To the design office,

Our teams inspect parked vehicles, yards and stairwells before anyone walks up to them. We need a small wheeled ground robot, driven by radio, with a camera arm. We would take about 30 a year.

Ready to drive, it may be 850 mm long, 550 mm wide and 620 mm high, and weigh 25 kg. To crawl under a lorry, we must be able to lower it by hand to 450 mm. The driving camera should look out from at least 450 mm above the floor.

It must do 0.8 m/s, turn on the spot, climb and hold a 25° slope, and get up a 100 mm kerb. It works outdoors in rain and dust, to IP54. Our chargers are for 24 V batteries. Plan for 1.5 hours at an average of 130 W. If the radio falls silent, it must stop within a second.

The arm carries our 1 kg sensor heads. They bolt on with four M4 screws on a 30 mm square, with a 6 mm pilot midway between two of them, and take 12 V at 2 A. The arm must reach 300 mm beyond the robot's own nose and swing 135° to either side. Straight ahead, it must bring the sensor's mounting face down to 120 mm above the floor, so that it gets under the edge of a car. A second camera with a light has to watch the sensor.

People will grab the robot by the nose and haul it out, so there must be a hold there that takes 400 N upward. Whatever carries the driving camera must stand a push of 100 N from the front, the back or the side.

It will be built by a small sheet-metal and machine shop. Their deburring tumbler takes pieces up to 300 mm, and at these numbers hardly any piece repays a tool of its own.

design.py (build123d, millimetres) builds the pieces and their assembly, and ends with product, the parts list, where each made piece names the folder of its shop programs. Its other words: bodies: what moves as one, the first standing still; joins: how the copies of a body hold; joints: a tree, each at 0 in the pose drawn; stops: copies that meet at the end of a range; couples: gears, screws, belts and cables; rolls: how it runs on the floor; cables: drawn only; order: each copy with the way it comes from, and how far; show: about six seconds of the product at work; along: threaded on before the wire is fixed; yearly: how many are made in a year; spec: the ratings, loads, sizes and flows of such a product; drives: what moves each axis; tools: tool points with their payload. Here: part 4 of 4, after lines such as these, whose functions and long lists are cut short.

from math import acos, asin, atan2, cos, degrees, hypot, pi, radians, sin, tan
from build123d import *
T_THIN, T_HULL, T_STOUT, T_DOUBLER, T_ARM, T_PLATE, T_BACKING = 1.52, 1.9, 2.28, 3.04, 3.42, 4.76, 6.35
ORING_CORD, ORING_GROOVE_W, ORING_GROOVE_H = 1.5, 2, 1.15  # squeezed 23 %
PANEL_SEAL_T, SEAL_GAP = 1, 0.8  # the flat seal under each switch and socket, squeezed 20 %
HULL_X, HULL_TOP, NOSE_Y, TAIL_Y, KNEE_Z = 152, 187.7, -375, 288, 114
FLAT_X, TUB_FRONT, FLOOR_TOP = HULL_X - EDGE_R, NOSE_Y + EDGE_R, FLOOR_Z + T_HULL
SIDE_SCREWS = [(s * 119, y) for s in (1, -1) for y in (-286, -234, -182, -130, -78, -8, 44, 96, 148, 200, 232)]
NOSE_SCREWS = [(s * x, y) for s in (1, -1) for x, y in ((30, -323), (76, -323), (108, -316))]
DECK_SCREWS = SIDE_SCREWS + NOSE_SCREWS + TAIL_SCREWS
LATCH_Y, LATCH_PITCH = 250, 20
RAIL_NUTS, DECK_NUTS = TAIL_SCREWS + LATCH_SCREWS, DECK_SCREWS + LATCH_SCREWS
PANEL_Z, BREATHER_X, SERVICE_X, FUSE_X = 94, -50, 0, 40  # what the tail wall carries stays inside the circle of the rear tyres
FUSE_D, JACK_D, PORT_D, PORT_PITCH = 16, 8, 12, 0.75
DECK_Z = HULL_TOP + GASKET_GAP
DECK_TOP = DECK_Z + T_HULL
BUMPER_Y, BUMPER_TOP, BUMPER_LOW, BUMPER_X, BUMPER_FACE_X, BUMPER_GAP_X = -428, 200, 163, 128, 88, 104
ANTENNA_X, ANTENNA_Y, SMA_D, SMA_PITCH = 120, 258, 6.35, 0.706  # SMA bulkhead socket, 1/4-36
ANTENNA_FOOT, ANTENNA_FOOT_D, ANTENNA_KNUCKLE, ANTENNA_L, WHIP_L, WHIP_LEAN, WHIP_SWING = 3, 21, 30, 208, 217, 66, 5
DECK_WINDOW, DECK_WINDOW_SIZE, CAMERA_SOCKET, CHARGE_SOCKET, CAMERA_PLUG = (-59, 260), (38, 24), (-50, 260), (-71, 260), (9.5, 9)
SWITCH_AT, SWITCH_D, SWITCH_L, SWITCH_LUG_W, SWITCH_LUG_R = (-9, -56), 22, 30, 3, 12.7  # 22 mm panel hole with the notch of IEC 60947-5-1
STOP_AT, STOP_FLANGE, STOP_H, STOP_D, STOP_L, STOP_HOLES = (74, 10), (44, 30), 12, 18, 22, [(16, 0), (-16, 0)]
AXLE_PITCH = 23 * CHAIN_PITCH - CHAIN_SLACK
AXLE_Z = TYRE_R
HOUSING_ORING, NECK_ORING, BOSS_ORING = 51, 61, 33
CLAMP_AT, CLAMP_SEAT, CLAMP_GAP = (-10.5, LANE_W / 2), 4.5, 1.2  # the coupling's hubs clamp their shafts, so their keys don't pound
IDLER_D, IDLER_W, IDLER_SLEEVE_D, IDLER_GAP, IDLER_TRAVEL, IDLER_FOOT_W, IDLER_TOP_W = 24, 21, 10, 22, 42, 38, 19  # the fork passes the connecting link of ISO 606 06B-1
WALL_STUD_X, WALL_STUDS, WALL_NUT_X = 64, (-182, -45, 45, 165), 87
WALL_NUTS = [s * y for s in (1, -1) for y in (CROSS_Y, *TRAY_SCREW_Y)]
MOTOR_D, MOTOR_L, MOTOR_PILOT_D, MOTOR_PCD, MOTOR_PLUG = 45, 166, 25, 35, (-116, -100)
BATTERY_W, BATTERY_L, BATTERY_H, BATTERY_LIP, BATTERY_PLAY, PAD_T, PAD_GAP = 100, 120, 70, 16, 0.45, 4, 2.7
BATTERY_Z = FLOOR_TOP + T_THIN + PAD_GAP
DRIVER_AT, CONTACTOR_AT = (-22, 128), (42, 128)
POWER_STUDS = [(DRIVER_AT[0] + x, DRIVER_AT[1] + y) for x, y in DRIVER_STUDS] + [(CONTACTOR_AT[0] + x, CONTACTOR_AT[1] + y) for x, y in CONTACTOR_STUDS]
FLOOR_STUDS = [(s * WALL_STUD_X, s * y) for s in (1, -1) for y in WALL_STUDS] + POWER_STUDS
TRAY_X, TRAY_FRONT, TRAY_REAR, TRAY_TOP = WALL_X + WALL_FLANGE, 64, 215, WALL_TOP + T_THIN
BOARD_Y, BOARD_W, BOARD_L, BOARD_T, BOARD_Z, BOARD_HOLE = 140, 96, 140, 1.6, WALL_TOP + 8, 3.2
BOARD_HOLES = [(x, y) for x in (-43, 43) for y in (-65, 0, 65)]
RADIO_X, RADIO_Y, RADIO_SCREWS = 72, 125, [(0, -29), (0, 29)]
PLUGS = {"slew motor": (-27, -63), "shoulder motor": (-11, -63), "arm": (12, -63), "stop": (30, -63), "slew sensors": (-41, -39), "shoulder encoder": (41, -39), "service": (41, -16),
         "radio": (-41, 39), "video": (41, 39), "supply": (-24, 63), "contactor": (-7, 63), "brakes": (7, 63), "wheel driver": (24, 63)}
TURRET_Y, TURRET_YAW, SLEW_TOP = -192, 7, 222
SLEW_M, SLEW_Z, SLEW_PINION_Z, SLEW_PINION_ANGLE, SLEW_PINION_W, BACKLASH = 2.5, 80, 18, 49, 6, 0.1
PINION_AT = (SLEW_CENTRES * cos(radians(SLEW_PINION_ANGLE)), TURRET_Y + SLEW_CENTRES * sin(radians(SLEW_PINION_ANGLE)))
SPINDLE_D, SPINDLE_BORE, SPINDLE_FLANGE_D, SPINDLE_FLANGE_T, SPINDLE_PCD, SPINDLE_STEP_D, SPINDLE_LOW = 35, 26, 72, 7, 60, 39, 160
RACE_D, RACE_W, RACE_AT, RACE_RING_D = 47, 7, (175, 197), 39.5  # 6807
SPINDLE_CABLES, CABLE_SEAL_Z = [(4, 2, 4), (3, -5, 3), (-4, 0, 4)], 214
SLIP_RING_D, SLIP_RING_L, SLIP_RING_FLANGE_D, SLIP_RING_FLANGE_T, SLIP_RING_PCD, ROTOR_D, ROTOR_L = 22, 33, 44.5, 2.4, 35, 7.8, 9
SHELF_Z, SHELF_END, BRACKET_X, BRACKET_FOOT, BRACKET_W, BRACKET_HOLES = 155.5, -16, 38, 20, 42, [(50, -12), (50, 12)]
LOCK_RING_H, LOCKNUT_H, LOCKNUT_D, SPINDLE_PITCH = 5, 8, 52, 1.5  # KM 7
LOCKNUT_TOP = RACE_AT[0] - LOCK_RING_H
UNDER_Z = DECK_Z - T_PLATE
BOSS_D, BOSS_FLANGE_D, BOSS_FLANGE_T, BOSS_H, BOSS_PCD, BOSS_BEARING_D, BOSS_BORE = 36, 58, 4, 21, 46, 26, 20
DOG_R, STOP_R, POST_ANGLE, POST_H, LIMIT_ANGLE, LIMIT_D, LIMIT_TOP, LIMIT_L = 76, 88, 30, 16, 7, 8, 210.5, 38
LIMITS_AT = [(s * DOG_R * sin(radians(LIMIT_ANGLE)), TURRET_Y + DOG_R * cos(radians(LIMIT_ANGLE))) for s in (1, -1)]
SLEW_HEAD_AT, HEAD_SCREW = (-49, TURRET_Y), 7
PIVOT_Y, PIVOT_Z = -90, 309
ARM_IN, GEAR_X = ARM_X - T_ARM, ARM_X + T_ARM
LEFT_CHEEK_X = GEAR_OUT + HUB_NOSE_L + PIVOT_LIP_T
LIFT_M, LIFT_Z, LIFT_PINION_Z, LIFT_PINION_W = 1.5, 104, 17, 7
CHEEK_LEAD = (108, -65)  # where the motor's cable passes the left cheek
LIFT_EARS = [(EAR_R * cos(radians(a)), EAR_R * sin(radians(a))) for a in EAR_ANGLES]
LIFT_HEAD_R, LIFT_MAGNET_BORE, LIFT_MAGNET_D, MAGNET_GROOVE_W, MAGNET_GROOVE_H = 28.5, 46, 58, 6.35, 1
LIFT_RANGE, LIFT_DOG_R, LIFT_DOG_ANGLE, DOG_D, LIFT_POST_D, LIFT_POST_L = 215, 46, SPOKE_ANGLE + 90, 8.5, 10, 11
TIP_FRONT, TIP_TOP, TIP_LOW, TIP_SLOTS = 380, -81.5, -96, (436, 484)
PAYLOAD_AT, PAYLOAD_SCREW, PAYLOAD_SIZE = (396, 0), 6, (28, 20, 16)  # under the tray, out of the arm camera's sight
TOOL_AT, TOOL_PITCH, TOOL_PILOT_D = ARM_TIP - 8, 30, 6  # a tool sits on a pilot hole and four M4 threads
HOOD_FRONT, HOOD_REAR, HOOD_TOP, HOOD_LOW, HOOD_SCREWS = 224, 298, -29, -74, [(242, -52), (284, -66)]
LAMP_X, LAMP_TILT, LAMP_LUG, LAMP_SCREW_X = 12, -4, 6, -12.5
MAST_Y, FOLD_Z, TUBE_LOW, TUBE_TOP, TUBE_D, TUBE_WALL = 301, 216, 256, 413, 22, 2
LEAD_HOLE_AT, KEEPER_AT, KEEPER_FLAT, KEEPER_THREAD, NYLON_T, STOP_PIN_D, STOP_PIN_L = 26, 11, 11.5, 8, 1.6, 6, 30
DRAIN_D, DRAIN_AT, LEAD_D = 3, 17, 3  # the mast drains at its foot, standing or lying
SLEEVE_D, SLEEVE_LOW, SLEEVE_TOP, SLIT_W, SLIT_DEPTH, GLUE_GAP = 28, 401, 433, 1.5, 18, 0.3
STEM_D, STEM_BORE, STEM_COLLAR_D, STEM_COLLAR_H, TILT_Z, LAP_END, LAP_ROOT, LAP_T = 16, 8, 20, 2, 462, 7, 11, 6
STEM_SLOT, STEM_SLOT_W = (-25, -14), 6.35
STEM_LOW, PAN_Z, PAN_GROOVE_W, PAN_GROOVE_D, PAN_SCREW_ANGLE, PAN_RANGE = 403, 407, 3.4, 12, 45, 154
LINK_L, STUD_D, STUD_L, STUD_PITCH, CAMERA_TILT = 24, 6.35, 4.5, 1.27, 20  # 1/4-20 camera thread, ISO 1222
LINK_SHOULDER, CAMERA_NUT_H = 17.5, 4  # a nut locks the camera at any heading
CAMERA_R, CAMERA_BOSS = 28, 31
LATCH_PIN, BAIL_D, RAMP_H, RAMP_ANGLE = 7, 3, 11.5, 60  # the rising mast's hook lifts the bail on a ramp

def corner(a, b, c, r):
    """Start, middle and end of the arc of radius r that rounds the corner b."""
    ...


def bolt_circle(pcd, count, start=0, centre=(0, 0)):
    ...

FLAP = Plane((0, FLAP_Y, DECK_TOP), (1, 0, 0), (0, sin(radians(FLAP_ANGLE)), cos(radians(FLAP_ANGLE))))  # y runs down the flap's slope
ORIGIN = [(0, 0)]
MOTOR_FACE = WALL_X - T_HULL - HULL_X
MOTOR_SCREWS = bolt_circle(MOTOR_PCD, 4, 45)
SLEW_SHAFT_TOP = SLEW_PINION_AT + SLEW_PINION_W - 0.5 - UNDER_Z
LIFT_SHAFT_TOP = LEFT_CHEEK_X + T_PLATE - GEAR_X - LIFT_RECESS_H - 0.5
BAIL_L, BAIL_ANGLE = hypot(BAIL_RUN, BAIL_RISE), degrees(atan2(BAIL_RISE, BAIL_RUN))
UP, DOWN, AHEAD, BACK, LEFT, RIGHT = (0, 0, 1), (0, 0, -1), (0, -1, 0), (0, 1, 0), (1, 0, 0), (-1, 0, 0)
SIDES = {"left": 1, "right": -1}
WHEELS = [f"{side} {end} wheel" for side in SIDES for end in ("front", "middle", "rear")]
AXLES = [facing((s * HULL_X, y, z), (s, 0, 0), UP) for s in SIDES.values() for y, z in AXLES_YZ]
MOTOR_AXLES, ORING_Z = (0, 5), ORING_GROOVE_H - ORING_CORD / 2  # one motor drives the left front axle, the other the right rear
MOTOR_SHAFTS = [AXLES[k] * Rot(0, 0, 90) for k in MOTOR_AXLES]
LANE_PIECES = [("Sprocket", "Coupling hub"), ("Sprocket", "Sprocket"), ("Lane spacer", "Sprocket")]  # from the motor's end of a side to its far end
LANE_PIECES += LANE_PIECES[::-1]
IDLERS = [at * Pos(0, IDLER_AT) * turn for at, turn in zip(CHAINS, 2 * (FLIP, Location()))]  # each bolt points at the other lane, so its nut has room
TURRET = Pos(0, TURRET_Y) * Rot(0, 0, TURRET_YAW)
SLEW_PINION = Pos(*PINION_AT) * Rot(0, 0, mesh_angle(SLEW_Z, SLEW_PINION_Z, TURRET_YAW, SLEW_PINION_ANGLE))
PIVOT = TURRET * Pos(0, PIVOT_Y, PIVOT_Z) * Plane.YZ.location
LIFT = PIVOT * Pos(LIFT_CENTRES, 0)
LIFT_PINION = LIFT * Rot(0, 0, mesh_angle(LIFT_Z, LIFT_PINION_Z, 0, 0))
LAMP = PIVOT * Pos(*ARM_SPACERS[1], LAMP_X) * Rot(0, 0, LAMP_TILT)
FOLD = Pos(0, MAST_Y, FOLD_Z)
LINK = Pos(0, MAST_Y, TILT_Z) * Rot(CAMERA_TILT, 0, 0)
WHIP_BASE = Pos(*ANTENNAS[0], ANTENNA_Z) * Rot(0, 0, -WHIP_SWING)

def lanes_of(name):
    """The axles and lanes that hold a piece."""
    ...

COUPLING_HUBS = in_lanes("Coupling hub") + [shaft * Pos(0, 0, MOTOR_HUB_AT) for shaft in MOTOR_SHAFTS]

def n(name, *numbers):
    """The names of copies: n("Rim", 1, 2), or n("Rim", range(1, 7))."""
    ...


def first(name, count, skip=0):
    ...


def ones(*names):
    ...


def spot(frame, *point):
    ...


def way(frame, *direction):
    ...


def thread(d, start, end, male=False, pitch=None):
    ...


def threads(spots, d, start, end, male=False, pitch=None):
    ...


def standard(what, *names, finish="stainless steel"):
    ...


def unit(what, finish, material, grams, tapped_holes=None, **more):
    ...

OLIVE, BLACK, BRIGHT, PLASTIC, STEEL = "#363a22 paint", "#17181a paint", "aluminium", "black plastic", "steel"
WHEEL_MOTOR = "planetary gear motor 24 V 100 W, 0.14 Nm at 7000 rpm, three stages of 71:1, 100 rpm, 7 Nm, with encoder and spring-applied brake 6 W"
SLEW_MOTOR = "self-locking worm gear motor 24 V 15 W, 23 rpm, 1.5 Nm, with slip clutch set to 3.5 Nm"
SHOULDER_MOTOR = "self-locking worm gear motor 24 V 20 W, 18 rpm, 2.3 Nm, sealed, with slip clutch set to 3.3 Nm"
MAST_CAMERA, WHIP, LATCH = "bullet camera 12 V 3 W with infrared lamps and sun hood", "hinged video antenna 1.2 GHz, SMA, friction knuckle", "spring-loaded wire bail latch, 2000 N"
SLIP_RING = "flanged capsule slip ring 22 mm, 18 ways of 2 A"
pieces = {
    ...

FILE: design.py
    **standard("ISO7380 M5x14", "Wheel screw", "Housing screw", "Post screw"),
    **standard("ISO7380 M5x16", "Spindle screw"),
    **standard("ISO4762 M4x12", "Coupling screw"),
    **standard("ISO4762 M4x16", "Bar screw"),
    **standard("ISO4762 M5x6", "Slew dog", "Shoulder dog"),
    **standard("ISO4762 M6x30", "Stop screw"),
    **standard("ISO4017 M5x10", "Bumper bolt"),
    **standard("ISO4017 M5x35", "Idler screw"),
    **standard("ISO4017 M5x40", "Tail bolt"),
    **standard("ISO4017 M6x40", "Fold bolt"),
    **standard("ISO4017 M8x20", "Pivot bolt"),
    **standard("ISO4026 M3x8", "Pan screw"),
    **standard("ISO4026 M3x4", "Pan stop"),
    **standard("ISO10511 M3", "Tip nut"),
    **standard("ISO10511 M4", "Floor nut", "Stop button nut", "Tilt nut"),
    **standard("ISO7040 M5", "Idler nut"),
    **standard("ISO7040 M6", "Fold nut", "Stop nut"),
    **standard("ISO4035 M8x1", "Fine nut"),
    **standard("ISO7089 M5", "Hull washer", "Dog washer", "Idler washer"),
    **standard("ISO7089 M8", "Pivot washer"),
    **standard("NYLON M6", "Friction washer", finish="white plastic"),
    **standard("DIN137 M4", "Wave washer"),  # 1 high when free; it is drawn pressed flat
    **standard("BEARING 6001", "Axle bearing outer", "Axle bearing inner", finish=STEEL),
    **standard("BEARING 6000", "Boss bearing outer", "Boss bearing inner", finish=STEEL),
    **standard("FOOT 20x14", "Motor rest", finish="black rubber"),
    **{name: {"bought": f"ORING {bore}x{ORING_CORD}", "finish": "black rubber"} for name, bore in (("Housing O-ring", HOUSING_ORING), ("Spindle O-ring", NECK_ORING), ("Boss O-ring", BOSS_ORING))},
    "Mast stop": unit("hardened stainless dowel pin ISO 8734, 6 x 30", "stainless steel", "stainless steel 420", 6.5),
    "Shaft washer": unit("washer ISO 7093, 5.3 x 15 x 1.2", "stainless steel", "stainless steel 304", 1.5),
    "Pinion washer": unit("washer ISO 7093, 4.3 x 12 x 1", "stainless steel", "stainless steel 304", 0.8),
    "Sprocket key": unit("parallel key DIN 6885 A 4 x 4 x 25", STEEL, "steel C45", 3),
    "Motor key": unit("parallel key DIN 6885 A 4 x 4 x 12", STEEL, "steel C45", 1.4),
    "Hub key": unit("parallel key DIN 6885 A 4 x 4 x 18", STEEL, "steel C45", 2.1),
    "Pinion key": unit("parallel key DIN 6885 A 3 x 3 x 14", STEEL, "steel C45", 0.9),
    "Axle circlip": unit("internal circlip DIN 472 28 x 1.2", "blackened steel", "spring steel", 1.8, flexible=True),
    "Spindle circlip": unit("internal snap ring 47 x 1.75, without lugs", "blackened steel", "spring steel", 7, flexible=True),
    "Axle seal": unit("radial lip seal 16 x 28 x 7", "black rubber", "rubber NBR", 5),
    "Boss seal": unit("radial lip seal 16 x 26 x 7", "black rubber", "rubber NBR", 4),
    "V-ring": unit("V-ring seal VA-55", "black rubber", "rubber NBR", 6),
    **{name: unit(f"flat seal {d} x {d + 4} x {PANEL_SEAL_T}", "black rubber", "rubber EPDM", 0.2) for name, d in (("Main switch seal", SWITCH_D), ("Fuse holder seal", FUSE_D), ("Port seal", PORT_D), ("Charge socket seal", JACK_D))},
    "Stop button seal": unit("flange seal of the stop button", "black rubber", "rubber EPDM", 1.2),
    "Grommet": unit("sealing grommet for a hole of 9 and a cable of 4", "black rubber", "rubber EPDM", 0.3),
    "Mast grommet": unit("sealing grommet for a hole of 9 and a cable of 3", "black rubber", "rubber EPDM", 0.4),
    "Oval grommet": unit("oval sealing grommet for a slot 11 x 6.35 and a cable of 3", "black rubber", "rubber EPDM", 0.3),
    "Rotor bush": unit("rubber bush 26 x 7.8 x 6", "black rubber", "rubber EPDM", 3.5),
    "Slip ring": unit(SLIP_RING, PLASTIC, "PA6", 28),
    "Slip ring rotor": unit(SLIP_RING, PLASTIC, "PA6", 6),
    "Cable seal": unit("split seal insert 26 mm for three cables", "black rubber", "rubber EPDM", 5),
    "Spindle bearing outer": unit("sealed ball bearing 6807-2RS, 35 x 47 x 7", STEEL, "bearing steel 100Cr6", 17),
    "Spindle bearing inner": unit("sealed ball bearing 6807-2RS, 35 x 47 x 7", STEEL, "bearing steel 100Cr6", 12),
    "Pivot bearing outer": unit("sealed flanged ball bearing F6902-2RS, 15 x 28 x 7", STEEL, "bearing steel 100Cr6", 12),
    "Pivot bearing inner": unit("sealed flanged ball bearing F6902-2RS, 15 x 28 x 7", STEEL, "bearing steel 100Cr6", 6),
    "Pinion bearing outer": unit("sealed ball bearing 6803-2RS, 17 x 26 x 5", STEEL, "bearing steel 100Cr6", 5),
    "Pinion bearing inner": unit("sealed ball bearing 6803-2RS, 17 x 26 x 5", STEEL, "bearing steel 100Cr6", 3),
    "Spindle locknut": unit("slotted shaft nut KM 7, M35 x 1.5", STEEL, "steel C45", 53, threads(ORIGIN, SPINDLE_D, 0, LOCKNUT_H, pitch=SPINDLE_PITCH)),
    "Tyre": unit("lugged tyre 184 x 68, foam-filled", "#3a3632 rubber", "rubber NR", 390),
    "Long chain": unit("roller chain 06B-1, 60 links", "blackened steel", "steel C45", 223),
    "Sprocket": unit("steel sprocket 06B-1, 14 teeth, hardened, bore 12 H7 with keyway", "blackened steel", "steel C45", 66),
    "Coupling hub": unit("clamping hub of an Oldham coupling 30 mm, bore 12 with keyway", BRIGHT, "aluminium", 22, [thread(4, *((CLAMP_AT[0], y, CLAMP_AT[1]) for y in (CLAMP_GAP / 2, 10)))]),
    "Coupling disc": unit("disc of an Oldham coupling 30 mm, 15 Nm and 30 Nm peak", PLASTIC, "acetal (POM)", 5),
    "Wear strip": unit("self-adhesive nylon wear strip 100 x 15 x 2", "white plastic", "PA6", 3.4),
    "Wheel motor": unit(WHEEL_MOTOR, BLACK, STEEL, 920, threads(MOTOR_SCREWS, 4, 0, -10)),
    "Wheel motor shaft": unit(WHEEL_MOTOR, STEEL, STEEL, 45),
    "Slew motor": unit(SLEW_MOTOR, "zinc steel", STEEL, 340, threads(bolt_circle(BOSS_PCD, 4, 45), 4, 0, -10)),
    "Slew motor shaft": unit(SLEW_MOTOR, STEEL, STEEL, 40, threads(ORIGIN, 4, SLEW_SHAFT_TOP, SLEW_SHAFT_TOP - 9)),
    "Shoulder motor": unit(SHOULDER_MOTOR, BLACK, STEEL, 520, threads(LIFT_EARS, 5, 0, 10)),
    "Shoulder motor shaft": unit(SHOULDER_MOTOR, STEEL, STEEL, 26, threads(ORIGIN, 4, LIFT_SHAFT_TOP, LIFT_SHAFT_TOP - 9)),
    "Magnet ring": unit("encoder magnet ring 64 x 52 x 2.5, radial", "dark grey plastic", "ferrite", 10),
    "Shoulder magnet ring": unit("encoder magnet ring 58 x 46 x 2.5, axial", "dark grey plastic", "ferrite", 9),
    "Slew encoder": unit("absolute magnetic encoder read head 5 V, radial", BLACK, "aluminium", 12, threads([(0, -HEAD_SCREW), (0, HEAD_SCREW)], 3, 0, 7)),
    "Shoulder encoder": unit("absolute magnetic encoder read head 5 V, axial, sealed", BLACK, "aluminium", 6, threads([(0, -HEAD_SCREW), (0, HEAD_SCREW)], 3, 0, 7)),
    "Limit switch": unit("inductive limit switch M8, range 2 mm, 10 to 30 V, NPN open collector", "stainless steel", "stainless steel 304", 12, threads(ORIGIN, LIMIT_D, 0, -LIMIT_L, True, 1)),
    "Battery": unit("lithium-ion battery 24 V 10 Ah with protection board, thermistor and fused charge port", "#1d4fa0 plastic", "lithium cells", 1600),
    "Wheel driver": unit("dual motor driver 24 V 2 x 25 A, regenerative, with encoder and enable inputs", BLACK, "aluminium", 95),
    "Contactor": unit("power relay 24 V 40 A", PLASTIC, "PA6", 40),
    "Command radio": unit("radio modem 868 MHz 5 V 1 W", BRIGHT, "aluminium", 35),
    "Video transmitter": unit("video transmitter 1.2 GHz 12 V 4 W, two inputs", BRIGHT, "aluminium", 45),
    "Stop button": unit("latching stop button 24 V 3 A, sealed, flange-mounted", "#25281c plastic", "PA6", 30),
    "Main switch": unit("sealed rotary switch 22 mm, 24 V 30 A", PLASTIC, "PA6", 40, threads(ORIGIN, SWITCH_D, -T_HULL, -12, True, 1)),
    "Main switch nut": unit("panel nut M22 x 1", "zinc steel", "brass C360", 8, threads(ORIGIN, SWITCH_D, 0, 4, pitch=1)),
    "Fuse holder": unit("sealed panel fuse holder with fuse 32 V 30 A", PLASTIC, "PA6", 15, threads(ORIGIN, FUSE_D, 0, -12, True, 1)),
    "Fuse holder nut": unit("panel nut M16 x 1", "zinc steel", "brass C360", 3, threads(ORIGIN, FUSE_D, 0, 3, pitch=1)),
    "Charge socket": unit("sealed charge socket 5.5 x 2.1, 30 V 5 A, with cap", PLASTIC, "brass C360", 5, threads(ORIGIN, JACK_D, 0, -8, True, 1)),
    "Port nut": unit("panel nut M12 x 0.75", "zinc steel", "brass C360", 3, threads(ORIGIN, PORT_D, 0, 3, pitch=PORT_PITCH)),
    "Breather": unit("membrane breather M12 x 0.75", PLASTIC, "PA6", 3, threads(ORIGIN, PORT_D, 0, -8, True, PORT_PITCH)),
    "Service socket": unit("sealed service socket M12, 6 poles, with cap", PLASTIC, "PA6", 10, threads(ORIGIN, PORT_D, 0, -12, True, PORT_PITCH)),
    "Camera socket": unit("panel socket M12, 4 poles, with angled plug", "brass", "brass C360", 18, threads(ORIGIN, PORT_D, 0, -12, True, PORT_PITCH)),
    "Payload socket": unit("sealed payload socket 12 V 2 A", "#27364d plastic", "PA6", 12, threads([(0, -PAYLOAD_SCREW), (0, PAYLOAD_SCREW)], 3, 0, 7)),
    "Antenna socket": unit("SMA bulkhead socket 50 ohm", "brass", "brass C360", 4, threads(ORIGIN, SMA_D, 0, 11, True, SMA_PITCH)),
    "Antenna nut": unit("knurled sealing nut 1/4-36, 21 mm", BLACK, "aluminium", 3, threads(ORIGIN, SMA_D, 0, ANTENNA_FOOT, pitch=SMA_PITCH)),
    "Command antenna": unit("rod antenna 868 MHz, SMA", PLASTIC, "TPU", 28, threads(ORIGIN, SMA_D, 0, 7, pitch=SMA_PITCH)),
    "Video antenna base": unit(WHIP, PLASTIC, "PC", 8, threads(ORIGIN, SMA_D, 0, 7, pitch=SMA_PITCH)),
    "Video antenna whip": unit(WHIP, PLASTIC, "PC", 22),
    "Mast camera": unit(MAST_CAMERA, "#2b2f22 paint", "aluminium", 160, threads(ORIGIN, STUD_D, 0, STUD_L + 2, pitch=STUD_PITCH)),
    "Camera nut": unit("knurled lock nut 1/4-20, 16 x 4", BLACK, "aluminium", 2, threads(ORIGIN, STUD_D, 0, CAMERA_NUT_H, pitch=STUD_PITCH)),
    "Camera window": unit(MAST_CAMERA, "#0e0c12 plastic", "glass", 15),
    "Arm camera": unit("sealed box camera 12 V 1.5 W with lamp and payload outlets", BLACK, "aluminium", 60, threads(HOOD_SCREWS, 4, ARM_IN - T_THIN, ARM_IN - T_THIN - 9) + threads(HOOD_SCREWS, 4, T_THIN - ARM_IN, T_THIN - ARM_IN + 9)),
    "Arm lamp": unit("LED lamp 12 V 3 W with split clamp for a 10 mm rod", "chrome", "aluminium", 45, [thread(3, (LAMP_SCREW_X, 0.5, 0), (LAMP_SCREW_X, LAMP_LUG, 0))]),
    "Hose clamp": unit("worm-drive hose clamp 20 to 32 mm", "stainless steel", "stainless steel 304", 14),
    "Latch base": unit(LATCH, "stainless steel", "stainless steel 304", 10),
    "Latch bail": unit(LATCH, "stainless steel", "stainless steel 304", 7),
    "Latch keeper": unit("ramped keeper hook for a wire bail, 2000 N", "stainless steel", "stainless steel 304", 5),
}
pieces["Spindle"]["threads"] = threads(ORIGIN, SPINDLE_D, SPINDLE_LOW, LOCKNUT_TOP + 1, True, SPINDLE_PITCH)


def lane_copy(k, lane):
    """What sits in one chain lane of axle k."""
    name = LANE_PIECES[k][lane]
    return f"{name}-{lanes_of(name).index((k, lane)) + 1}"


def motor_copies(k):
    """What turns with axle k beyond its coupling's hub."""
    return [copy for m, driven in enumerate(MOTOR_AXLES, 1) if driven == k for copy in (f"Coupling disc-{m}", *n("Coupling screw", m, m + 2), f"Coupling hub-{m + 2}", f"Motor key-{m}", f"Wheel motor shaft-{m}")]


bodies = {
    "hull": ones("Hull tub"),
    **{wheel: [f"{name}-{k + 1}" for name in ("Axle", "Inner spacer", "Axle collar", "Sprocket key", "Hub key", "Wheel hub", "Rim", "Tyre", "Hub cap")] + [lane_copy(k, 0), lane_copy(k, 1)] + motor_copies(k)
       + first("Axle bearing inner", 2, 2 * k) + first("Wheel screw", 3, 3 * k) + n("Shaft washer", k + 1, k + 7) + n("Shaft screw", k + 1, k + 7) for k, wheel in enumerate(WHEELS)},
    **{f"idler {k}": n("Idler", k) for k in range(1, 5)},
    "slew pinion": ones("Slew motor shaft", "Boss bearing inner", "Slew pinion", "Pinion key", "Pinion washer", "Pinion screw"),
    "turret": ones("Spindle", "Cable seal", "Rotor bush", "Slip ring rotor", "Spindle inner spacer", "Lock ring", "Spindle locknut", "Magnet ring", "Slew gear", "Turret plate", "Left cheek", "Grommet", "Right cheek",
                   "Shoulder encoder", "Shoulder motor", "Shoulder boss", "Pinion bearing outer", "Shoulder post", "Post screw")
    + first("Spindle bearing inner", 2) + first("Turret screw", 4) + first("Spindle screw", 6) + first("Foot bar", 2) + first("Bar screw", 4) + first("Bar dowel", 8) + first("Cheek screw", 4) + first("Pivot bearing outer", 2)
    + first("Shoulder encoder screw", 2) + first("Ear screw", 3) + first("Shoulder boss screw", 3) + first("Slew dog", 2) + first("Dog washer", 2),
    "shoulder pinion": ones("Shoulder motor shaft", "Pinion bearing inner", "Shoulder pinion") + ["Pinion key-2", "Pinion washer-2", "Pinion screw-2"],
    "arm": ones("Arm hub", "Gear ring", "Shoulder gear", "Shoulder magnet ring", "Shoulder dog", "Arm hood", "Arm camera", "Arm lamp", "Lamp screw", "Tip tray", "Payload socket", "Shoulder shaft") + ["Dog washer-3"]
    + [copy for name, count in (("Arm plate", 2), ("Gear screw", 6), ("Arm hub screw", 3), ("Arm spacer", 5), ("Arm screw", 10), ("Hood screw", 4), ("Tip screw", 12), ("Tip nut", 12), ("Payload screw", 2),
                                ("Tool nut", 4), ("Pivot bearing inner", 2), ("Pivot cap", 2), ("Pivot washer", 2), ("Pivot bolt", 2)) for copy in first(name, count)],
    "mast": ones("Mast knuckle", "Mast tube", "Mast sleeve", "Hose clamp", "Pan screw", "Latch keeper", "Keeper screw", "Mast grommet"),
    "stem": ones("Camera stem", "Oval grommet", "Pan stop", "Wave washer", "Tilt screw", "Tilt nut"),
    "camera": ones("Camera link", "Camera nut", "Mast camera", "Camera window"),
    "bail": ones("Latch bail"),
    "whip": ones("Video antenna whip"),
}

# The hull is TIG welded, sealed along its seams and painted before its nuts and studs are pressed in.
# Glue is retaining compound on bearings, contact adhesive on gasket, pads and tyres, and epoxy elsewhere; press on a rubber piece is a push fit
# Every thread without a nylon nut takes thread locker; screws and studs that pass through the hull or deck are bedded in sealant. Neither is drawn
joins = [
    *[[f"{a}-1", f"{b}-1", "weld"] for a, b in (("Nose wall", "Hull tub"), ("Chin plate", "Hull tub"), ("Chin plate", "Nose wall"), ("Tail wall", "Hull tub"), ("Tail rail", "Hull tub"), ("Tail rail", "Tail wall"), ("Battery tray", "Hull tub"))],
    *[[corner_piece, wall, "weld"] for corner_piece in first("Ball corner", 2) for wall in ones("Hull tub", "Nose wall")],
    *[[nut, "Hull tub-1", "press"] for nut in first("Deck nut", len(SIDE_SCREWS)) + first("Floor stud", len(FLOOR_STUDS)) + first("Deck pilot", 2)],
    *[[cheek, "Hull tub-1", "weld"] for cheek in first("Idler cheek", 8)],
    *[[nut, "Nose wall-1", "press"] for nut in first("Deck nut", len(NOSE_SCREWS), len(SIDE_SCREWS)) + first("Bumper nut", 4)],
    *[[nut, "Tail rail-1", "press"] for nut in first("Deck nut", len(RAIL_NUTS), len(SIDE_SCREWS + NOSE_SCREWS))],
    *[[nut, "Tail wall-1", "press"] for nut in first("Tail nut", 2)],
    *[[copy, "Hull tub-1", "glue"] for copy in first("Axle doubler", 6) + first("Wear strip", 4) + first("Motor rest", 2) + ones("Deck gasket")],
    *[[nut, f"Axle doubler-{k + 1}", "press"] for k in range(6) for nut in first("Doubler nut", 4, 4 * k)],
    *[[copy, "Deck-1", "glue"] for copy in first("Tail spacer", 2) + ones("Mast backing")],
    *[[copy, base, "press"] for name, count, base in (("Foot pin", 2, "Mast backing-1"), ("Slip ring nut", 3, "Slip ring bracket-1"), ("Tool nut", 4, "Tip tray-1")) for copy in first(name, count)],
    *[[copy, f"Foot bar-{k + 1}", "press"] for k in range(2) for copy in first("Bar dowel", 2, 2 * k) + first("Bar dowel", 2, 2 * k + 4)],
    *[[f"Coupling hub-{m}", shaft, "clamp"] for m, shaft in enumerate([f"Axle-{k + 1}" for k in MOTOR_AXLES] + first("Wheel motor shaft", 2), 1)],
    *[[nut, f"Chain wall-{k + 1}", "press"] for k in range(2) for nut in first("Wall nut", len(WALL_NUTS), k * len(WALL_NUTS))],

    *[[standoff_copy, "Electronics tray-1", "press"] for standoff_copy in first("Standoff", len(BOARD_HOLES)) + first("Module nut", 4)],
    *[[f"Battery pad-{k + 1}", base, "glue"] for k, base in enumerate(("Battery tray-1", "Battery tray-1", "Cross member-1", "Cross member-2"))],
    *[[f"{a}-{k}", f"{b}-{k}", how] for k in range(1, 7) for a, b, how in (("Axle circlip", "Axle housing", "snap"), ("Axle seal", "Axle housing", "press"), ("Tyre", "Rim", "glue"))],
    ["Spindle circlip-1", "Spindle housing-1", "snap"], ["V-ring-1", "Spindle housing-1", "press"], ["Boss bearing outer-1", "Pinion boss-1", "glue"], ["Boss seal-1", "Pinion boss-1", "press"],
    ["Pivot bearing outer-1", "Left cheek-1", "glue"], ["Pivot bearing outer-2", "Right cheek-1", "glue"], ["Pinion bearing outer-1", "Shoulder boss-1", "glue"],
    ["Magnet ring-1", "Spindle locknut-1", "glue"], ["Shoulder magnet ring-1", "Shoulder gear-1", "glue"],
    ["Mast stop-1", "Mast foot-1", "press"], ["Cable seal-1", "Spindle-1", "press"], ["Grommet-1", "Left cheek-1", "press"], ["Mast grommet-1", "Mast knuckle-1", "press"], ["Oval grommet-1", "Camera stem-1", "press"],
    ["Rotor bush-1", "Spindle-1", "press"], ["Slip ring rotor-1", "Rotor bush-1", "press"],
    ["Mast tube-1", "Mast knuckle-1", "glue"], ["Mast sleeve-1", "Mast tube-1", "glue"], ["Hose clamp-1", "Mast sleeve-1", "clamp"], ["Arm lamp-1", "Arm spacer-2", "clamp"],
]


def hinge(name, on, moves, at, axis, **more):
    return {"name": name, "type": "hinge", "on": on, "moves": moves, "at": list(at), "axis": list(axis), **more}


ACROSS = way(PIVOT, 0, 0, 1)
joints = [
    *[hinge(wheel, "hull", wheel, spot(at, 0, 0, 0), LEFT) for wheel, at in zip(WHEELS, AXLES)],
    *[hinge(f"idler {k}", "hull", f"idler {k}", spot(at, 0, 0, 0), LEFT) for k, at in enumerate(IDLERS, 1)],
    # The controller knows both angles from their absolute encoders. With the shoulder past 150 degrees it ends the slew 155 degrees from the nose, 5 short of the command antenna.
    # With the slew over 110 degrees from the nose it ends the shoulder at 200, above the middle tyres and the deck.
    hinge("slew", "hull", "turret", (0, TURRET_Y, RACE_AT[1]), UP, range=[-170 - TURRET_YAW, 170 - TURRET_YAW], after={"shoulder": 90}),
    hinge("slew pinion", "hull", "slew pinion", (*PINION_AT, DECK_TOP + BOSS_H), UP),
    hinge("shoulder", "turret", "arm", spot(PIVOT, 0, 0, 0), ACROSS, range=[-0.9, LIFT_RANGE]),  # from the arm rest to the post; the tip then reaches under a car
    hinge("shoulder pinion", "turret", "shoulder pinion", spot(LIFT, 0, 0, LEFT_CHEEK_X), ACROSS),
    hinge("mast latch", "hull", "bail", (0, LATCH_Y, DECK_TOP + LATCH_PIN), LEFT, range=[0, 70], holds_by=["Latch base-1", "Latch bail-1"]),
    hinge("mast fold", "hull", "mast", (0, MAST_Y, FOLD_Z), RIGHT, range=[0, 90], after={"mast latch": 70}, holds_by=["Friction washer-1", "Mast knuckle-1"]),
    hinge("camera pan", "mast", "stem", (0, MAST_Y, SLEEVE_TOP), UP, range=[-PAN_RANGE, PAN_RANGE], holds_by=["Mast sleeve-1", "Camera stem-1"]),  # greased, and set by hand
    hinge("camera tilt", "stem", "camera", (0, MAST_Y, TILT_Z), LEFT, range=[-124, 88], holds_by=["Wave washer-1", "Camera link-1"]),  # its screw is set in the stem, and locked there by the nut
    hinge("antenna knuckle", "hull", "whip", spot(WHIP_BASE, 0, 0, ANTENNA_KNUCKLE), way(WHIP_BASE, 0, 1, 0), range=[WHIP_LEAN - 85, WHIP_LEAN], holds_by=["Video antenna base-1", "Video antenna whip-1"]),
]

couples = [
    *[{"follows": WHEELS[to], "drive": WHEELS[start], "between": [lane_copy(to, k % 2), lane_copy(start, k % 2)], "belt": f"Long chain-{k + 1}"} for k, (start, to) in enumerate(((0, 1), (1, 2), (5, 4), (4, 3)))],
    {"follows": "slew pinion", "drive": "slew", "ratio": -SLEW_Z / SLEW_PINION_Z, "between": ["Slew pinion-1", "Slew gear-1"]},
    {"follows": "shoulder pinion", "drive": "shoulder", "ratio": -LIFT_Z / LIFT_PINION_Z, "between": ["Shoulder pinion-1", "Shoulder gear-1"]},
]


def put(copies, direction=None, travel=60):
    """One step of assembly; direction is where the copies come from."""
    copies = [copies] if isinstance(copies, str) else copies
    return {"put": copies, **({"from": list(direction), "travel": travel} if direction else {})}


def each(copies, direction, travel=60):
    return [put(copy, direction, travel) for copy in copies]


def by_path(copies, *moves):
    return {"put": [copies] if isinstance(copies, str) else copies, "path": [[float(v) for v in move] for move in moves]}


def group(name, *steps):
    return {"group": name, "steps": list(steps)}


def times(direction, length):
    return [v * length for v in direction]


def from_hatch(inward, y=0):
    """The way out of the hull from behind one of its sides."""
    return [times(inward, 60), *[(0, y, 0)] * bool(y), (0, 0, 150)]


def doubler_steps(k):
    inward, m = (RIGHT, LEFT)[k // 3], k + 1
    return [group(f"doubler {m}", put(f"Axle doubler-{m}"), put(first("Doubler nut", 4, 4 * k), inward, 10)), by_path(f"@doubler {m}", *from_hatch(inward, -45 * (k % 3 == 2)))]


def idler_steps(k):
    inward, m = (RIGHT, LEFT)[k // 2], k + 1
    return [by_path(f"Wear strip-{m}", (0, 0, 100), times(inward, 60), (0, 0, 50)),
            group(f"idler {m}", put(f"Idler screw-{m}"), *each([f"Idler washer-{2 * m - 1}", f"Idler sleeve-{m}", f"Idler-{m}", f"Idler washer-{2 * m}", f"Idler nut-{m}"], way(IDLERS[k], 0, 0, -1), 35)),
            by_path(f"@idler {m}", (0, 0, IDLER_TRAVEL + 19), *from_hatch(inward))]


def axle_steps(k):
    out, m = (LEFT, RIGHT)[k // 3], k + 1
    inward = times(out, -1)
    return [
        group(f"axle {m}", put(f"Axle housing-{m}"), put(n("Axle bearing outer", 2 * m - 1) + n("Axle bearing inner", 2 * m - 1), out), put([f"Outer spacer-{m}", f"Inner spacer-{m}"], out),
              put(n("Axle bearing outer", 2 * m) + n("Axle bearing inner", 2 * m), out), put(f"Axle circlip-{m}", out, 20), put(f"Axle seal-{m}", out, 20), put(f"Axle-{m}", out, 110),
              put(f"Housing O-ring-{m}", inward, 80), put(f"Axle collar-{m}", inward), put([f"Sprocket key-{m}", f"Hub key-{m}"], UP, 45),
              *each([lane_copy(k, 0), lane_copy(k, 1), f"Shaft washer-{m}", f"Shaft screw-{m}", *motor_copies(k)[:1]], inward, 40), *each(motor_copies(k)[1:2], way(COUPLING_HUBS[k // 3], 0, -1, 0), 15)),
        put(f"@axle {m}", out, 90), put(first("Housing screw", 4, 4 * k), out, 30)]


def wall_steps(k):
    """The tenon of the motor's coupling hub stands upright and slides down into the disc."""
    out, m = (LEFT, RIGHT)[k], k + 1
    return [
        group(f"drive {m}", put(f"Chain wall-{m}"), put(first("Wall nut", len(WALL_NUTS), k * len(WALL_NUTS)), DOWN, 10), put([f"Wheel motor-{m}", f"Wheel motor shaft-{m}"], times(out, -1)), put(first("Motor screw", 4, 4 * k), out, 20),
              put(f"Motor key-{m}", way(MOTOR_SHAFTS[k], 1, 0, 0), 10), put(f"Coupling hub-{m + 2}", out, 30), put(f"Coupling screw-{m + 2}", way(COUPLING_HUBS[k + 2], 0, -1, 0), 15)),
        by_path(f"@drive {m}", (0, 0, 35), *[(0, -30, 0)] * k, (0, 0, 120)), put(first("Floor nut", 4, 4 * k), UP, 20)]


def wheel_steps(k):
    out, m = (LEFT, RIGHT)[k // 3], k + 1
    return [*each([f"Wheel hub-{m}", f"Shaft washer-{m + 6}", f"Shaft screw-{m + 6}"], out, 50),
            group(f"wheel {m}", put(f"Rim-{m}"), put(f"Tyre-{m}", times(out, -1), 80)), put(f"@wheel {m}", out, 90), put(f"Hub cap-{m}", out, 30), put(first("Wheel screw", 3, 3 * k), out, 40)]


OUT_L, OUT_R, FLAP_OUT = ACROSS, times(ACROSS, -1), way(FLAP.location, 0, 0, 1)
order = [
    put("Hull tub-1"), put("Battery tray-1", UP, 150), *[by_path(first("Idler cheek", 4, 4 * k), (0, 0, 5), *from_hatch(inward)) for k, inward in enumerate((RIGHT, LEFT))],
    put("Nose wall-1", AHEAD, 90), put("Ball corner-1", (1, -1, 1), 40), put("Ball corner-2", (-1, -1, 1), 40), put("Chin plate-1", DOWN), put("Tail rail-1", UP), put("Tail wall-1", BACK),
    *[by_path(first("Deck nut", len(SIDE_SCREWS) // 2, k * len(SIDE_SCREWS) // 2) + n("Deck pilot", k + 1), (0, 0, -8), (-40 * s, -14.5, 0), (0, 0, 60)) for k, s in enumerate(SIDES.values())],
    *[by_path(first("Deck nut", 3, len(SIDE_SCREWS) + 3 * k) + n("Bumper nut", k + 1), (0, 0, -8), (-20 * s, 60, 0), (0, 0, 60)) for k, s in enumerate(SIDES.values())],
    *[by_path(n("Bumper nut", k + 3), (0, 10, 0), (-30 * s, 80, 0), (0, 0, 100)) for k, s in enumerate(SIDES.values())],
    by_path(first("Deck nut", len(RAIL_NUTS), len(SIDE_SCREWS + NOSE_SCREWS)), (0, 0, -8), (0, -60, 0), (0, 0, 60)), by_path(first("Tail nut", 2), (0, -90, 0), (0, 0, 100)), put(first("Floor stud", len(FLOOR_STUDS)), DOWN, 20),
    put(n("Port seal", 1, 2) + ["Fuse holder seal-1"], BACK), put(ones("Breather", "Service socket", "Fuse holder"), BACK), by_path(n("Port nut", 1, 2) + ["Fuse holder nut-1"], (0, -90, 0), (0, 0, 130)),
    put(["Port seal-3", "Charge socket seal-1"], UP, 10), put(ones("Camera socket", "Charge socket"), UP, 30), by_path(["Port nut-3", "Fine nut-1"], (0, 0, -15), (0, -60, 0), (0, 0, 60)),
    *[step for k in range(6) for step in doubler_steps(k)], *[step for k in range(4) for step in idler_steps(k)], *[step for k in range(6) for step in axle_steps(k)],
    {"put": first("Long chain", 4), "in_place": "threaded"},  # each chain is laid round its sprockets and closed with a connecting link
    put("Motor rest-1", UP, 150), by_path("Motor rest-2", (0, 0, 5), (0, -30, 0), (0, 0, 150)), *wall_steps(1), *wall_steps(0),
    put(ones("Wheel driver", "Contactor"), UP, 150), put(first("Floor nut", len(POWER_STUDS), 2 * len(WALL_STUDS)), UP, 30),
    put(n("Battery pad", 1, 2), UP, 150), put("Battery-1", UP, 150),
    *[step for k in (1, 2) for step in (group(f"hold-down {k}", put(f"Cross member-{k}"), put(f"Battery pad-{k + 2}", DOWN, 10)), put(f"@hold-down {k}", UP, 80))],
    group("electronics", put("Electronics tray-1"), put(first("Standoff", len(BOARD_HOLES)) + first("Module nut", 4), DOWN, 15), put(ones("Control board", "Video transmitter", "Command radio"), UP, 30), put(first("Board screw", len(BOARD_HOLES)) + first("Module screw", 4), UP, 30)),
    put("@electronics", UP, 80), put(first("Tray screw", 8), UP, 70),
    group("spindle", put("Spindle housing-1"), put(ones("Spindle bearing outer", "Spindle bearing inner"), UP), put(ones("Spindle outer spacer", "Spindle inner spacer"), UP), put(["Spindle bearing outer-2", "Spindle bearing inner-2"], UP),
          put("Spindle circlip-1", UP, 20), put("V-ring-1", UP, 20), put("Spindle O-ring-1", DOWN, 30)),
    group("boss", put("Pinion boss-1"), put("Boss O-ring-1", DOWN, 15), put(ones("Boss bearing outer", "Boss bearing inner"), UP, 30)),
    group("slip ring", put("Slip ring bracket-1"), put(first("Slip ring nut", 3), UP, 10), put(ones("Slip ring", "Slip ring rotor"), DOWN, 20), put(first("Slip ring screw", 3), DOWN, 15)),
    group("backing", put("Mast backing-1"), put(first("Foot pin", 2), FLAP_OUT, 15)),
    group("deck", put("Deck-1"), put("@backing", times(FLAP_OUT, -1), 40), put(first("Tail spacer", 2), AHEAD, 10), put("Spindle plate-1", DOWN, 20), put("@spindle", UP), put(first("Spindle housing screw", 6), UP, 30),
          *each(ones("Spindle", "Cable seal"), UP, 70), *each(ones("Lock ring", "Spindle locknut", "Magnet ring", "Slew encoder", "Rotor bush") + ["@slip ring"], DOWN, 30),
          put(first("Slew encoder screw", 2), UP, 30), put(first("Bracket screw", 2), DOWN, 20),
          put(first("Limit switch", 2), UP), put(n("Fine nut", 2, 3), UP, 30), *each(["Stop post-1", "Stop screw-1", "@boss"], UP, 40), put("Stop nut-1", DOWN, 20),
          put(ones("Slew motor", "Slew motor shaft"), DOWN), put(first("Boss screw", 4), UP, 40),
          by_path("Pinion key-1", way(SLEW_PINION, 2.5, 0, 0), (0, 0, 30)), *each(ones("Boss seal", "Slew pinion", "Pinion washer", "Pinion screw"), UP, 30),
          put(ones("Main switch seal", "Stop button seal"), UP, 10), put(ones("Main switch", "Stop button", "Arm rest"), UP, 40), put(first("Stop button screw", 2), UP, 30),
          put(first("Stop button nut", 2) + ones("Main switch nut") + first("Rest screw", 2) + first("Antenna socket", 2), DOWN, 35), put(first("Antenna nut", 2), UP, 20)),
    put("Deck gasket-1", UP, 20), put("@deck", UP, 120), put(first("Deck screw", len(DECK_SCREWS)), UP, 20), put(n("Hull washer", 5, 6), BACK, 10), put(first("Tail bolt", 2), BACK),
    put("Bumper-1", AHEAD), put(n("Hull washer", 1, 2), UP, 10), put(n("Bumper bolt", 1, 2), UP, 20), put(n("Hull washer", 3, 4), AHEAD, 10), put(n("Bumper bolt", 3, 4), AHEAD, 20),
    *[group(f"bar {k + 1}", put(f"Foot bar-{k + 1}"), put(first("Bar dowel", 2, 2 * k), out, 10), put(first("Bar dowel", 2, 2 * k + 4), DOWN, 10)) for k, out in enumerate((OUT_L, OUT_R))],
    group("shoulder boss", put("Shoulder boss-1"), put(ones("Pinion bearing outer", "Pinion bearing inner"), OUT_R, 10)),
    group("shoulder motor", put(ones("Shoulder motor", "Shoulder motor shaft")), put("Pinion key-2", way(LIFT_PINION, 1, 0, 0), 10)),
    group("left cheek", put("Left cheek-1"), put(ones("Pivot bearing outer", "Pivot bearing inner"), OUT_R, 20), *each(["Shoulder encoder-1", "Shoulder post-1", "@shoulder boss", "@bar 1"], OUT_R, 20),
          put(first("Shoulder encoder screw", 2) + first("Shoulder boss screw", 3) + n("Cheek screw", 1, 2) + ones("Post screw", "Grommet"), OUT_L, 20)),
    group("right cheek", put("Right cheek-1"), put(["Pivot bearing outer-2", "Pivot bearing inner-2"], OUT_L, 20)),
    group("turret", put("Slew gear-1"), put(first("Dog washer", 2), DOWN, 20), put(first("Slew dog", 2), DOWN, 20), put("Turret plate-1", UP, 20), put(first("Turret screw", 4), UP, 20), put("@left cheek", UP, 20), put(n("Bar screw", 1, 2), UP, 20),
          put("@shoulder motor", OUT_L, 40), put(first("Ear screw", 3), OUT_R, 20), *each(["Shoulder pinion-1", "Pinion washer-2", "Pinion screw-2"], OUT_R, 25)),
    put("@turret", UP, 40), put(first("Spindle screw", 6), UP, 25),
    group("tip", put("Tip tray-1"), put(first("Tool nut", 4), DOWN, 20), put("Payload socket-1", DOWN, 20), put(first("Payload screw", 2), UP, 20)),
    group("arm", put("Arm plate-1"), put(first("Arm spacer", 5) + ones("Arm hub", "Arm hood"), OUT_R), put(first("Arm screw", 5), OUT_L, 20), put("Arm camera-1", DOWN), put(n("Hood screw", 1, 2), OUT_L, 20),
          put("@tip", OUT_R, 20), put(first("Tip screw", 6), OUT_L, 20), put(first("Tip nut", 6), OUT_R, 10), put("Arm lamp-1", OUT_R), put("Lamp screw-1", way(LAMP, 0, -1, 0), 20),
          put("Arm plate-2", OUT_R, 20), put(first("Arm screw", 5, 5) + first("Arm hub screw", 3) + n("Hood screw", 3, 4) + first("Tip screw", 6, 6), OUT_R, 20), put(first("Tip nut", 6, 6), OUT_L, 10),
          *each(["Gear ring-1", "Shoulder gear-1", "Shoulder magnet ring-1", "Dog washer-3", "Shoulder dog-1"], OUT_L, 20), put(first("Gear screw", 6), OUT_L, 30)),
    put("Shoulder shaft-1", OUT_R, 20), *each(ones("Pivot cap", "Pivot washer", "Pivot bolt"), OUT_L, 30),
    put("@arm", OUT_R, 110), by_path("@bar 2", (0, 0, 6), times(OUT_R, 40)), put(n("Bar screw", 3, 4), UP, 20), by_path("@right cheek", times(OUT_R, 10), (0, 0, 5), times(OUT_R, 20)), put(n("Cheek screw", 3, 4), OUT_R, 20),
    *each(["Pivot cap-2", "Pivot washer-2", "Pivot bolt-2"], OUT_R, 30),
    put("Mast foot-1", FLAP_OUT, 40), put(first("Foot screw", 2), FLAP_OUT, 40), put("Mast stop-1", RIGHT),
    group("head", put("Camera link-1"), put("Camera nut-1", way(LINK, 0, 0, 1), 20), put(ones("Mast camera", "Camera window"), way(LINK, 0, 0, 1), 20), put("Camera stem-1", LEFT, 20),
          *each(ones("Wave washer", "Tilt screw", "Oval grommet", "Pan stop"), RIGHT, 25), put("Tilt nut-1", LEFT, 20)),
    group("mast", put("Mast knuckle-1"), *each(ones("Latch keeper", "Keeper screw"), AHEAD, 20), put("Mast grommet-1", RIGHT, 10), *each(ones("Mast tube", "Mast sleeve", "Hose clamp"), UP, 40),
          put("@head", UP, 60), put("Pan screw-1", LEFT, 20)),
    put("@mast", UP, 60), put(first("Friction washer", 2), AHEAD, 25), put("Fold bolt-1", RIGHT), put("Fold nut-1", LEFT, 20),
    put(ones("Latch base", "Latch bail"), way(Rot(BAIL_ANGLE, 0, 0), 0, 0, 1), 30), put(first("Latch screw", 2), UP, 50),
    put("Command antenna-1", UP, 20), put(ones("Video antenna base", "Video antenna whip"), UP, 20),
    *[step for k in range(6) for step in wheel_steps(k)],
]


def cable(d, finish, *legs):
    """A cable from its first point to its last, round the corners between. Each leg is a body, its frame and points in that frame; a fourth number is a wider bend's radius."""
    stations = [(body, Vector(spot(frame, *point[:3]))) for body, frame, *points in legs for point in points]
    radii = [point[3] if len(point) > 3 else CABLE_BEND * d for _, _, *points in legs for point in points]
    ways = [(b - a).normalized() for (_, a), (_, b) in zip(stations, stations[1:])]
    through = [(*stations[0], ways[0])]
    for k, (body, b) in enumerate(stations[1:-1]):
        start, _, end = corner(stations[k][1], b, stations[k + 2][1], radii[k + 1])
        through += [(body, start, ways[k]), (body, end, ways[k + 1])]
    through.append((*stations[-1], ways[-1]))
    return {"d": d, "finish": finish, "through": [[body, [round(v, 2) for v in at], [round(v, 4) for v in along]] for body, at, along in through]}


def inside(*points):
    return ("hull", Location(), *points)


def from_board(plug, z, along=0):
    """Up from a connector of the control board to the height z; along picks one of its leads."""
    x, y = PLUGS[plug]
    dx, dy = (0, along) if abs(x) > abs(y) else (along, 0)
    return [(x + dx, BOARD_Y + y + dy, BOARD_Z + BOARD_T + (11 if plug == "supply" else 0)), (x + dx, BOARD_Y + y + dy, z)]


def down_to(at, dx, dy, top, z):
    """From the height z down onto a terminal of a unit on the floor."""
    return [(at[0] + dx, at[1] + dy, z), (at[0] + dx, at[1] + dy, FLOOR_TOP + top)]


def to_slip_ring(plug, z, x, under):
    """From a connector of the control board, between the deck's switches and down in front of the battery, to the slip ring's stator."""
    low = SHELF_Z - SLIP_RING_L
    return inside(*from_board(plug, z), (x, -50, z), (x, -95, low - 18), (under, TURRET_Y, low - 18), (under, TURRET_Y, low))


def from_rotor(k):
    """Up from the slip ring's rotor to a cable's place in the spindle's bore."""
    x, y, _ = SPINDLE_CABLES[k]
    return [(0.4 * x, 0.4 * y, SHELF_Z + ROTOR_L), (x, y, RACE_AT[1])]


CABLE_BEND, RED, DARK, GREY = 3.3, "red plastic", "black rubber", "grey plastic"
LEAD_Y, LEAD_Z, LEAD_X = PIVOT_Y + CHEEK_LEAD[0], PIVOT_Z + CHEEK_LEAD[1], LEFT_CHEEK_X - 2.7
POLE_Z, MOTOR_PLUG_X, MOTOR_PLUG_Z = BATTERY_Z + BATTERY_H + 6, -HULL_X - MOTOR_FACE - sum(MOTOR_PLUG) / 2, AXLE_Z + MOTOR_D / 2 + 7
SWITCH_Y, SWITCH_Z, BEHIND_TRAY = SWITCH_AT[1] + 8.6, DECK_TOP - SWITCH_L + 8, TRAY_REAR + 9
# Supply rails, all from the 24 V 10 Ah pack (20 A, 40 A for 10 s)
#   24 V, 15 A and 30 A peak: pack, 30 A fuse, main switch, contactor (4 mm2), wheel driver; the minus returns from the driver to the pack
#   24 V motor rail, 3.3 A peak: from the contactor (1 mm2) through a 5 A fuse on the board to its two bridges; a surge clamp takes what the motors feed back
#   24 V logic, 2.6 A: from the main switch (1 mm2) through a 4 A fuse on the board to its converters, the limit switches and the stop button
#   24 V behind the stop button, 1.8 A: the contactor's coil, both wheel brakes, the wheel driver's enable input, the precharge and the payload's converter
#   12 V, 1 A of 2 A, and 5 V, 1 A: converters on the board, for cameras, lamp and video transmitter; for controller, radio and encoders
#   12 V payload, 2 A: a converter and a 2.5 A fuse of its own, switched by the controller
# Wheel motors, 5.5 A and 12 A peak: wheel driver, one cable each with the cores of the encoder
# Wheel brakes, 0.25 A each: an output of the board and a cable each; what the rolling motors generate can't reach them
# Slew motor, 0.7 A and 1.4 A peak, and shoulder motor, 0.9 A and 1.9 A peak: a DRV8871 each; their worms hold without a brake
# Encoders and limit switches: inputs of the controller. Shoulder motor, shoulder encoder and arm pass the slip ring, the motor and the payload on two ways a core
# Stop button: drops the contactor, closes the brakes, disables the wheel driver and cuts the payload without the controller, which reads it; the controller opens coil and brakes 0.5 s after the last command
# Contactor: closes once 33 ohm have charged the motor rail to within 3 V of the pack; a rail that stays up when it is open shows a welded contact
# Cables are tied down every 100 mm, and those to the deck have 250 mm to spare so that it can be lifted and unplugged; ties and spare are not drawn
cables = [
    cable(4, RED, inside((20, -4, POLE_Z), (65, -4, POLE_Z), (65, 20, 127), (65, 228, 127), (FUSE_X, 258, 127), (FUSE_X, 258, PANEL_Z + 6.5))),
    cable(4, RED, inside((FUSE_X, 270, PANEL_Z + 6.5), (FUSE_X, 270, 178), (52, 225, 178), (52, 30, 178), (SWITCH_AT[0] - 5, 0, SWITCH_Z + 4), (SWITCH_AT[0] - 5, -25, SWITCH_Z), (SWITCH_AT[0] - 5, SWITCH_Y, SWITCH_Z))),
    cable(4, RED, inside((SWITCH_AT[0] + 5, SWITCH_Y, SWITCH_Z), (SWITCH_AT[0] + 5, -15, SWITCH_Z), (58, 15, SWITCH_Z), (58, 55, SWITCH_Z), (58, 55, 110), (58, 90, 110), *down_to(CONTACTOR_AT, -8, 8, 34, 110))),
    cable(4, RED, inside(*down_to(CONTACTOR_AT, -8, -8, 34, 105)[::-1], *down_to(DRIVER_AT, 12, -20, 21, 105))),
    cable(4, DARK, inside((-20, -4, POLE_Z), (-68, -4, POLE_Z), (-68, 20, 127), (-68, 80, 128), *down_to(DRIVER_AT, -12, -20, 21, 128))),
    cable(3, DARK, inside((*CHARGE_SOCKET, HULL_TOP - 13), (*CHARGE_SOCKET, 132), (-55, 225, 132), (-55, 19, 132), (-45, 4, POLE_Z), (-20, 4, POLE_Z))),
    cable(6, DARK, inside((-MOTOR_PLUG_X, 8 - AXLE_PITCH, MOTOR_PLUG_Z), (-MOTOR_PLUG_X, -175, MOTOR_PLUG_Z), (-61, -125, MOTOR_PLUG_Z), (-61, 125, MOTOR_PLUG_Z), *down_to(DRIVER_AT, -14, 20, 21, 118))),
    cable(6, DARK, inside((MOTOR_PLUG_X, AXLE_PITCH - 8, MOTOR_PLUG_Z), (MOTOR_PLUG_X, 180, MOTOR_PLUG_Z), *down_to(DRIVER_AT, 14, 20, 21, MOTOR_PLUG_Z))),
    cable(3, DARK, inside(*from_board("brakes", 172, -2.5), (-60, 190, 172), (-60, -60, 172), (-66, -150, 145), (-MOTOR_PLUG_X, -AXLE_PITCH, 142), (-MOTOR_PLUG_X, -AXLE_PITCH, MOTOR_PLUG_Z + 4))),
    cable(3, DARK, inside(*from_board("brakes", 172, 2.5), (MOTOR_PLUG_X, AXLE_PITCH + 2, 172), (MOTOR_PLUG_X, AXLE_PITCH + 2, MOTOR_PLUG_Z + 4))),
    cable(2, RED, inside(*from_board("supply", 166, -5), (-29, BEHIND_TRAY, 166), (-29, BEHIND_TRAY, 130), *down_to(CONTACTOR_AT, -10, 8, 34, 130))),
    cable(2, DARK, inside(*from_board("supply", 166), (-24, BEHIND_TRAY, 166), (-24, BEHIND_TRAY, 120), *down_to(DRIVER_AT, -6, -20, 21, 120))),
    cable(2, RED, inside(*from_board("supply", 166, 5), (-19, BEHIND_TRAY, 166), (-19, BEHIND_TRAY, 127), *down_to(CONTACTOR_AT, -10, -8, 34, 127))),
    cable(2, RED, inside(*from_board("contactor", 166, -2), (-9, BEHIND_TRAY, 166), (-9, BEHIND_TRAY, 130), *down_to(CONTACTOR_AT, 8, -8, 34, 130))),
    cable(2, DARK, inside(*from_board("contactor", 166, 2), (-5, BEHIND_TRAY, 166), (-5, BEHIND_TRAY, 127), *down_to(CONTACTOR_AT, 8, 8, 34, 127))),
    cable(3, RED, inside(*from_board("stop", 158), (*STOP_AT, 158), (*STOP_AT, DECK_TOP - STOP_L))),
    cable(3, GREY, inside(*from_board("wheel driver", 166), (17, BEHIND_TRAY, 166), (17, BEHIND_TRAY, 118), (0, 185, 118), *down_to(DRIVER_AT, 0, 20, 21, 110))),
    cable(3, GREY, inside(*from_board("radio", 168), (-RADIO_X, RADIO_Y + 11, 168), (-RADIO_X, RADIO_Y + 11, TRAY_TOP + 14))),
    cable(3, GREY, inside(*from_board("video", 168), (RADIO_X - 8, RADIO_Y + 11, 168), (RADIO_X - 8, RADIO_Y + 11, TRAY_TOP + 16))),
    *[cable(2.8, DARK, inside((s * RADIO_X - 8, RADIO_Y + 31, TRAY_TOP + 8), (s * RADIO_X - 8, ANTENNA_Y, TRAY_TOP + 8), (s * ANTENNA_X, ANTENNA_Y, TRAY_TOP + 8), (s * ANTENNA_X, ANTENNA_Y, DECK_Z - 12))) for s in SIDES.values()],
    cable(3, DARK, inside((RADIO_X + 5, RADIO_Y + 15, TRAY_TOP + 16), (RADIO_X + 5, RADIO_Y + 15, 170), (60, 245, 165), (*CAMERA_SOCKET, 158), (*CAMERA_SOCKET, HULL_TOP - 12))),
    # The mast camera's lead runs in one length through mast and stem; it lies slack in the tube, where the pan twists it.
    cable(LEAD_D, DARK, inside((CAMERA_SOCKET[0] + CAMERA_PLUG[0], CAMERA_SOCKET[1], HULL_TOP + CAMERA_PLUG[1]), (-22, CAMERA_SOCKET[1], HULL_TOP + CAMERA_PLUG[1]), (-25, MAST_Y + 4, 204)),
          ("mast", FOLD, (-25, 0, LEAD_HOLE_AT), (0, 0, LEAD_HOLE_AT), (0.5, 0, 100)),
          ("stem", Pos(0, MAST_Y, TILT_Z), (0, 0, -50), (2.5, 0, sum(STEM_SLOT) / 2), (-20, 0, sum(STEM_SLOT) / 2), (-30, 52, 32, 50)),
          ("camera", LINK, (-8, 76, LINK_L + CAMERA_BOSS, 12), (0, 52, LINK_L + CAMERA_BOSS))),
    cable(4, DARK, inside(*from_board("slew motor", 166), (-32, PINION_AT[1] + 5, UNDER_Z - 18), (PINION_AT[0] - 95, PINION_AT[1] + 5, UNDER_Z - 18))),
    cable(3, GREY, inside(*from_board("slew sensors", 168, 5), (SLEW_HEAD_AT[0] - 8, -150, 168), (SLEW_HEAD_AT[0], TURRET_Y + 24, 168), (SLEW_HEAD_AT[0], TURRET_Y + 11, 168))),
    cable(3, GREY, inside(*from_board("slew sensors", 162), (-46, -60, 162), (-44, LIMITS_AT[1][1], 156), (*LIMITS_AT[1], 156), (*LIMITS_AT[1], LIMIT_TOP - LIMIT_L))),
    cable(3, GREY, inside(*from_board("slew sensors", 158, -5), (-40, -45, 158), (-38, LIMITS_AT[0][1], 148), (*LIMITS_AT[0], 150), (*LIMITS_AT[0], LIMIT_TOP - LIMIT_L))),
    cable(3, GREY, inside(*from_board("service", 162), (46, 235, 162), (SERVICE_X, 255, 135), (SERVICE_X, 255, PANEL_Z), (SERVICE_X, TAIL_Y + T_HULL - 12, PANEL_Z))),
    cable(4, DARK, to_slip_ring("shoulder motor", 160, 10, -5)),
    cable(4, DARK, to_slip_ring("arm", 160, 16, 0)),
    cable(3, GREY, to_slip_ring("shoulder encoder", 162, 22, 5)),
    cable(4, DARK, ("turret", TURRET, *from_rotor(0), (*SPINDLE_CABLES[0][:2], LEAD_Z), (22, LEAD_Y, LEAD_Z), (72, LEAD_Y, LEAD_Z), (72, LEAD_Y, PIVOT_Z - 29.5))),
    cable(3, GREY, ("turret", TURRET, *from_rotor(1), (*SPINDLE_CABLES[1][:2], 238), (24, 10, 238), (LEAD_X, 10, 252), (LEAD_X, PIVOT_Y + LIFT_HEAD_R, 260), (LEAD_X, PIVOT_Y + LIFT_HEAD_R, PIVOT_Z - 11))),
    # The arm's cable runs round the foremost spacers, so that its way is longest with the arm stowed.
    cable(4, DARK, ("turret", TURRET, *from_rotor(2), (*SPINDLE_CABLES[2][:2], 241)),
          ("arm", PIVOT, (-4, -63, -4), (-57, -25, -4), (-10, 22, -4), (110, -14, -12), (150, -52, -12), (200, -52, -12), (236, -52, -12))),
    cable(2, DARK, ("arm", PIVOT, (236, -50, LAMP_X + 10), (156, -50, LAMP_X + 10)), ("arm", LAMP, (-26, 27, 0), (-14, 27, 0))),
    cable(3, DARK, ("arm", PIVOT, (290, -64, 16), (306, -64, 16), (328, -91, 8), (PAYLOAD_AT[0] - PAYLOAD_SIZE[0] / 2, -91, PAYLOAD_AT[1]))),
]

product = {
    "name": "Six-wheeled reconnaissance robot with camera arm",
    "yearly": 30,
    "pieces": pieces,
    "bodies": bodies,
    "joins": joins,
    "joints": joints,
    "stops": [*[{"joint": "mast fold", "at": angle, "between": ["Mast knuckle-1", "Mast stop-1"]} for angle in (0, 90)],
              *[{"joint": "camera pan", "at": s * PAN_RANGE, "between": ["Pan stop-1", "Pan screw-1"]} for s in (1, -1)],
              {"joint": "shoulder", "at": LIFT_RANGE, "between": ["Shoulder dog-1", "Shoulder post-1"]}],
    "couples": couples,  # the pinions drive the gears; they are listed the other way round
    "rolls": {"along": list(AHEAD), "wheels": [[wheel, f"Tyre-{k + 1}"] for k, wheel in enumerate(WHEELS)]},
    "drives": [
        *[{"joint": WHEELS[k], "by": [f"Wheel motor-{m}", f"Wheel motor shaft-{m}"], "rated": 7, "peak": 15, "speed": 600, "brake": True} for m, k in enumerate(MOTOR_AXLES, 1)],
        {"joint": "slew", "by": ["Slew motor-1", "Slew motor shaft-1"], "rated": 6, "peak": 12, "speed": 30},
        {"joint": "shoulder", "by": ["Shoulder motor-1", "Shoulder motor shaft-1"], "rated": 12.5, "peak": 18, "speed": 17},
    ],
    "tools": [{"on": "Tip tray-1", "at": spot(PIVOT, TOOL_AT, TIP_TOP, 0), "payload_kg": 1}],
    "cables": cables,
    "order": order,
    "show": [{"move": {"roll": 350}, "seconds": 1.3}, {"move": {"shoulder": 120}, "seconds": 1.5}, {"move": {"slew": 60}, "seconds": 1},
             {"move": {"slew": -60, "shoulder": 205}, "seconds": 1.4}, {"move": {"slew": 0, "shoulder": 100, "roll": 0}, "seconds": 1.3}],
    "spec": {"grams": 18000,
             "volts": 24, "watts": 130, "run_hours": 1.5, "ip": 54,
             "loads": [{"on": "Bumper-1", "newtons": 400, "way": list(UP), "at": [0, BUMPER_Y, BUMPER_TOP]},  # carried by its handle, twice its weight
                       *[{"on": "Mast sleeve-1", "newtons": 100, "way": list(push)} for push in (AHEAD, BACK, LEFT)]]},  # a push that nearly tips it
}
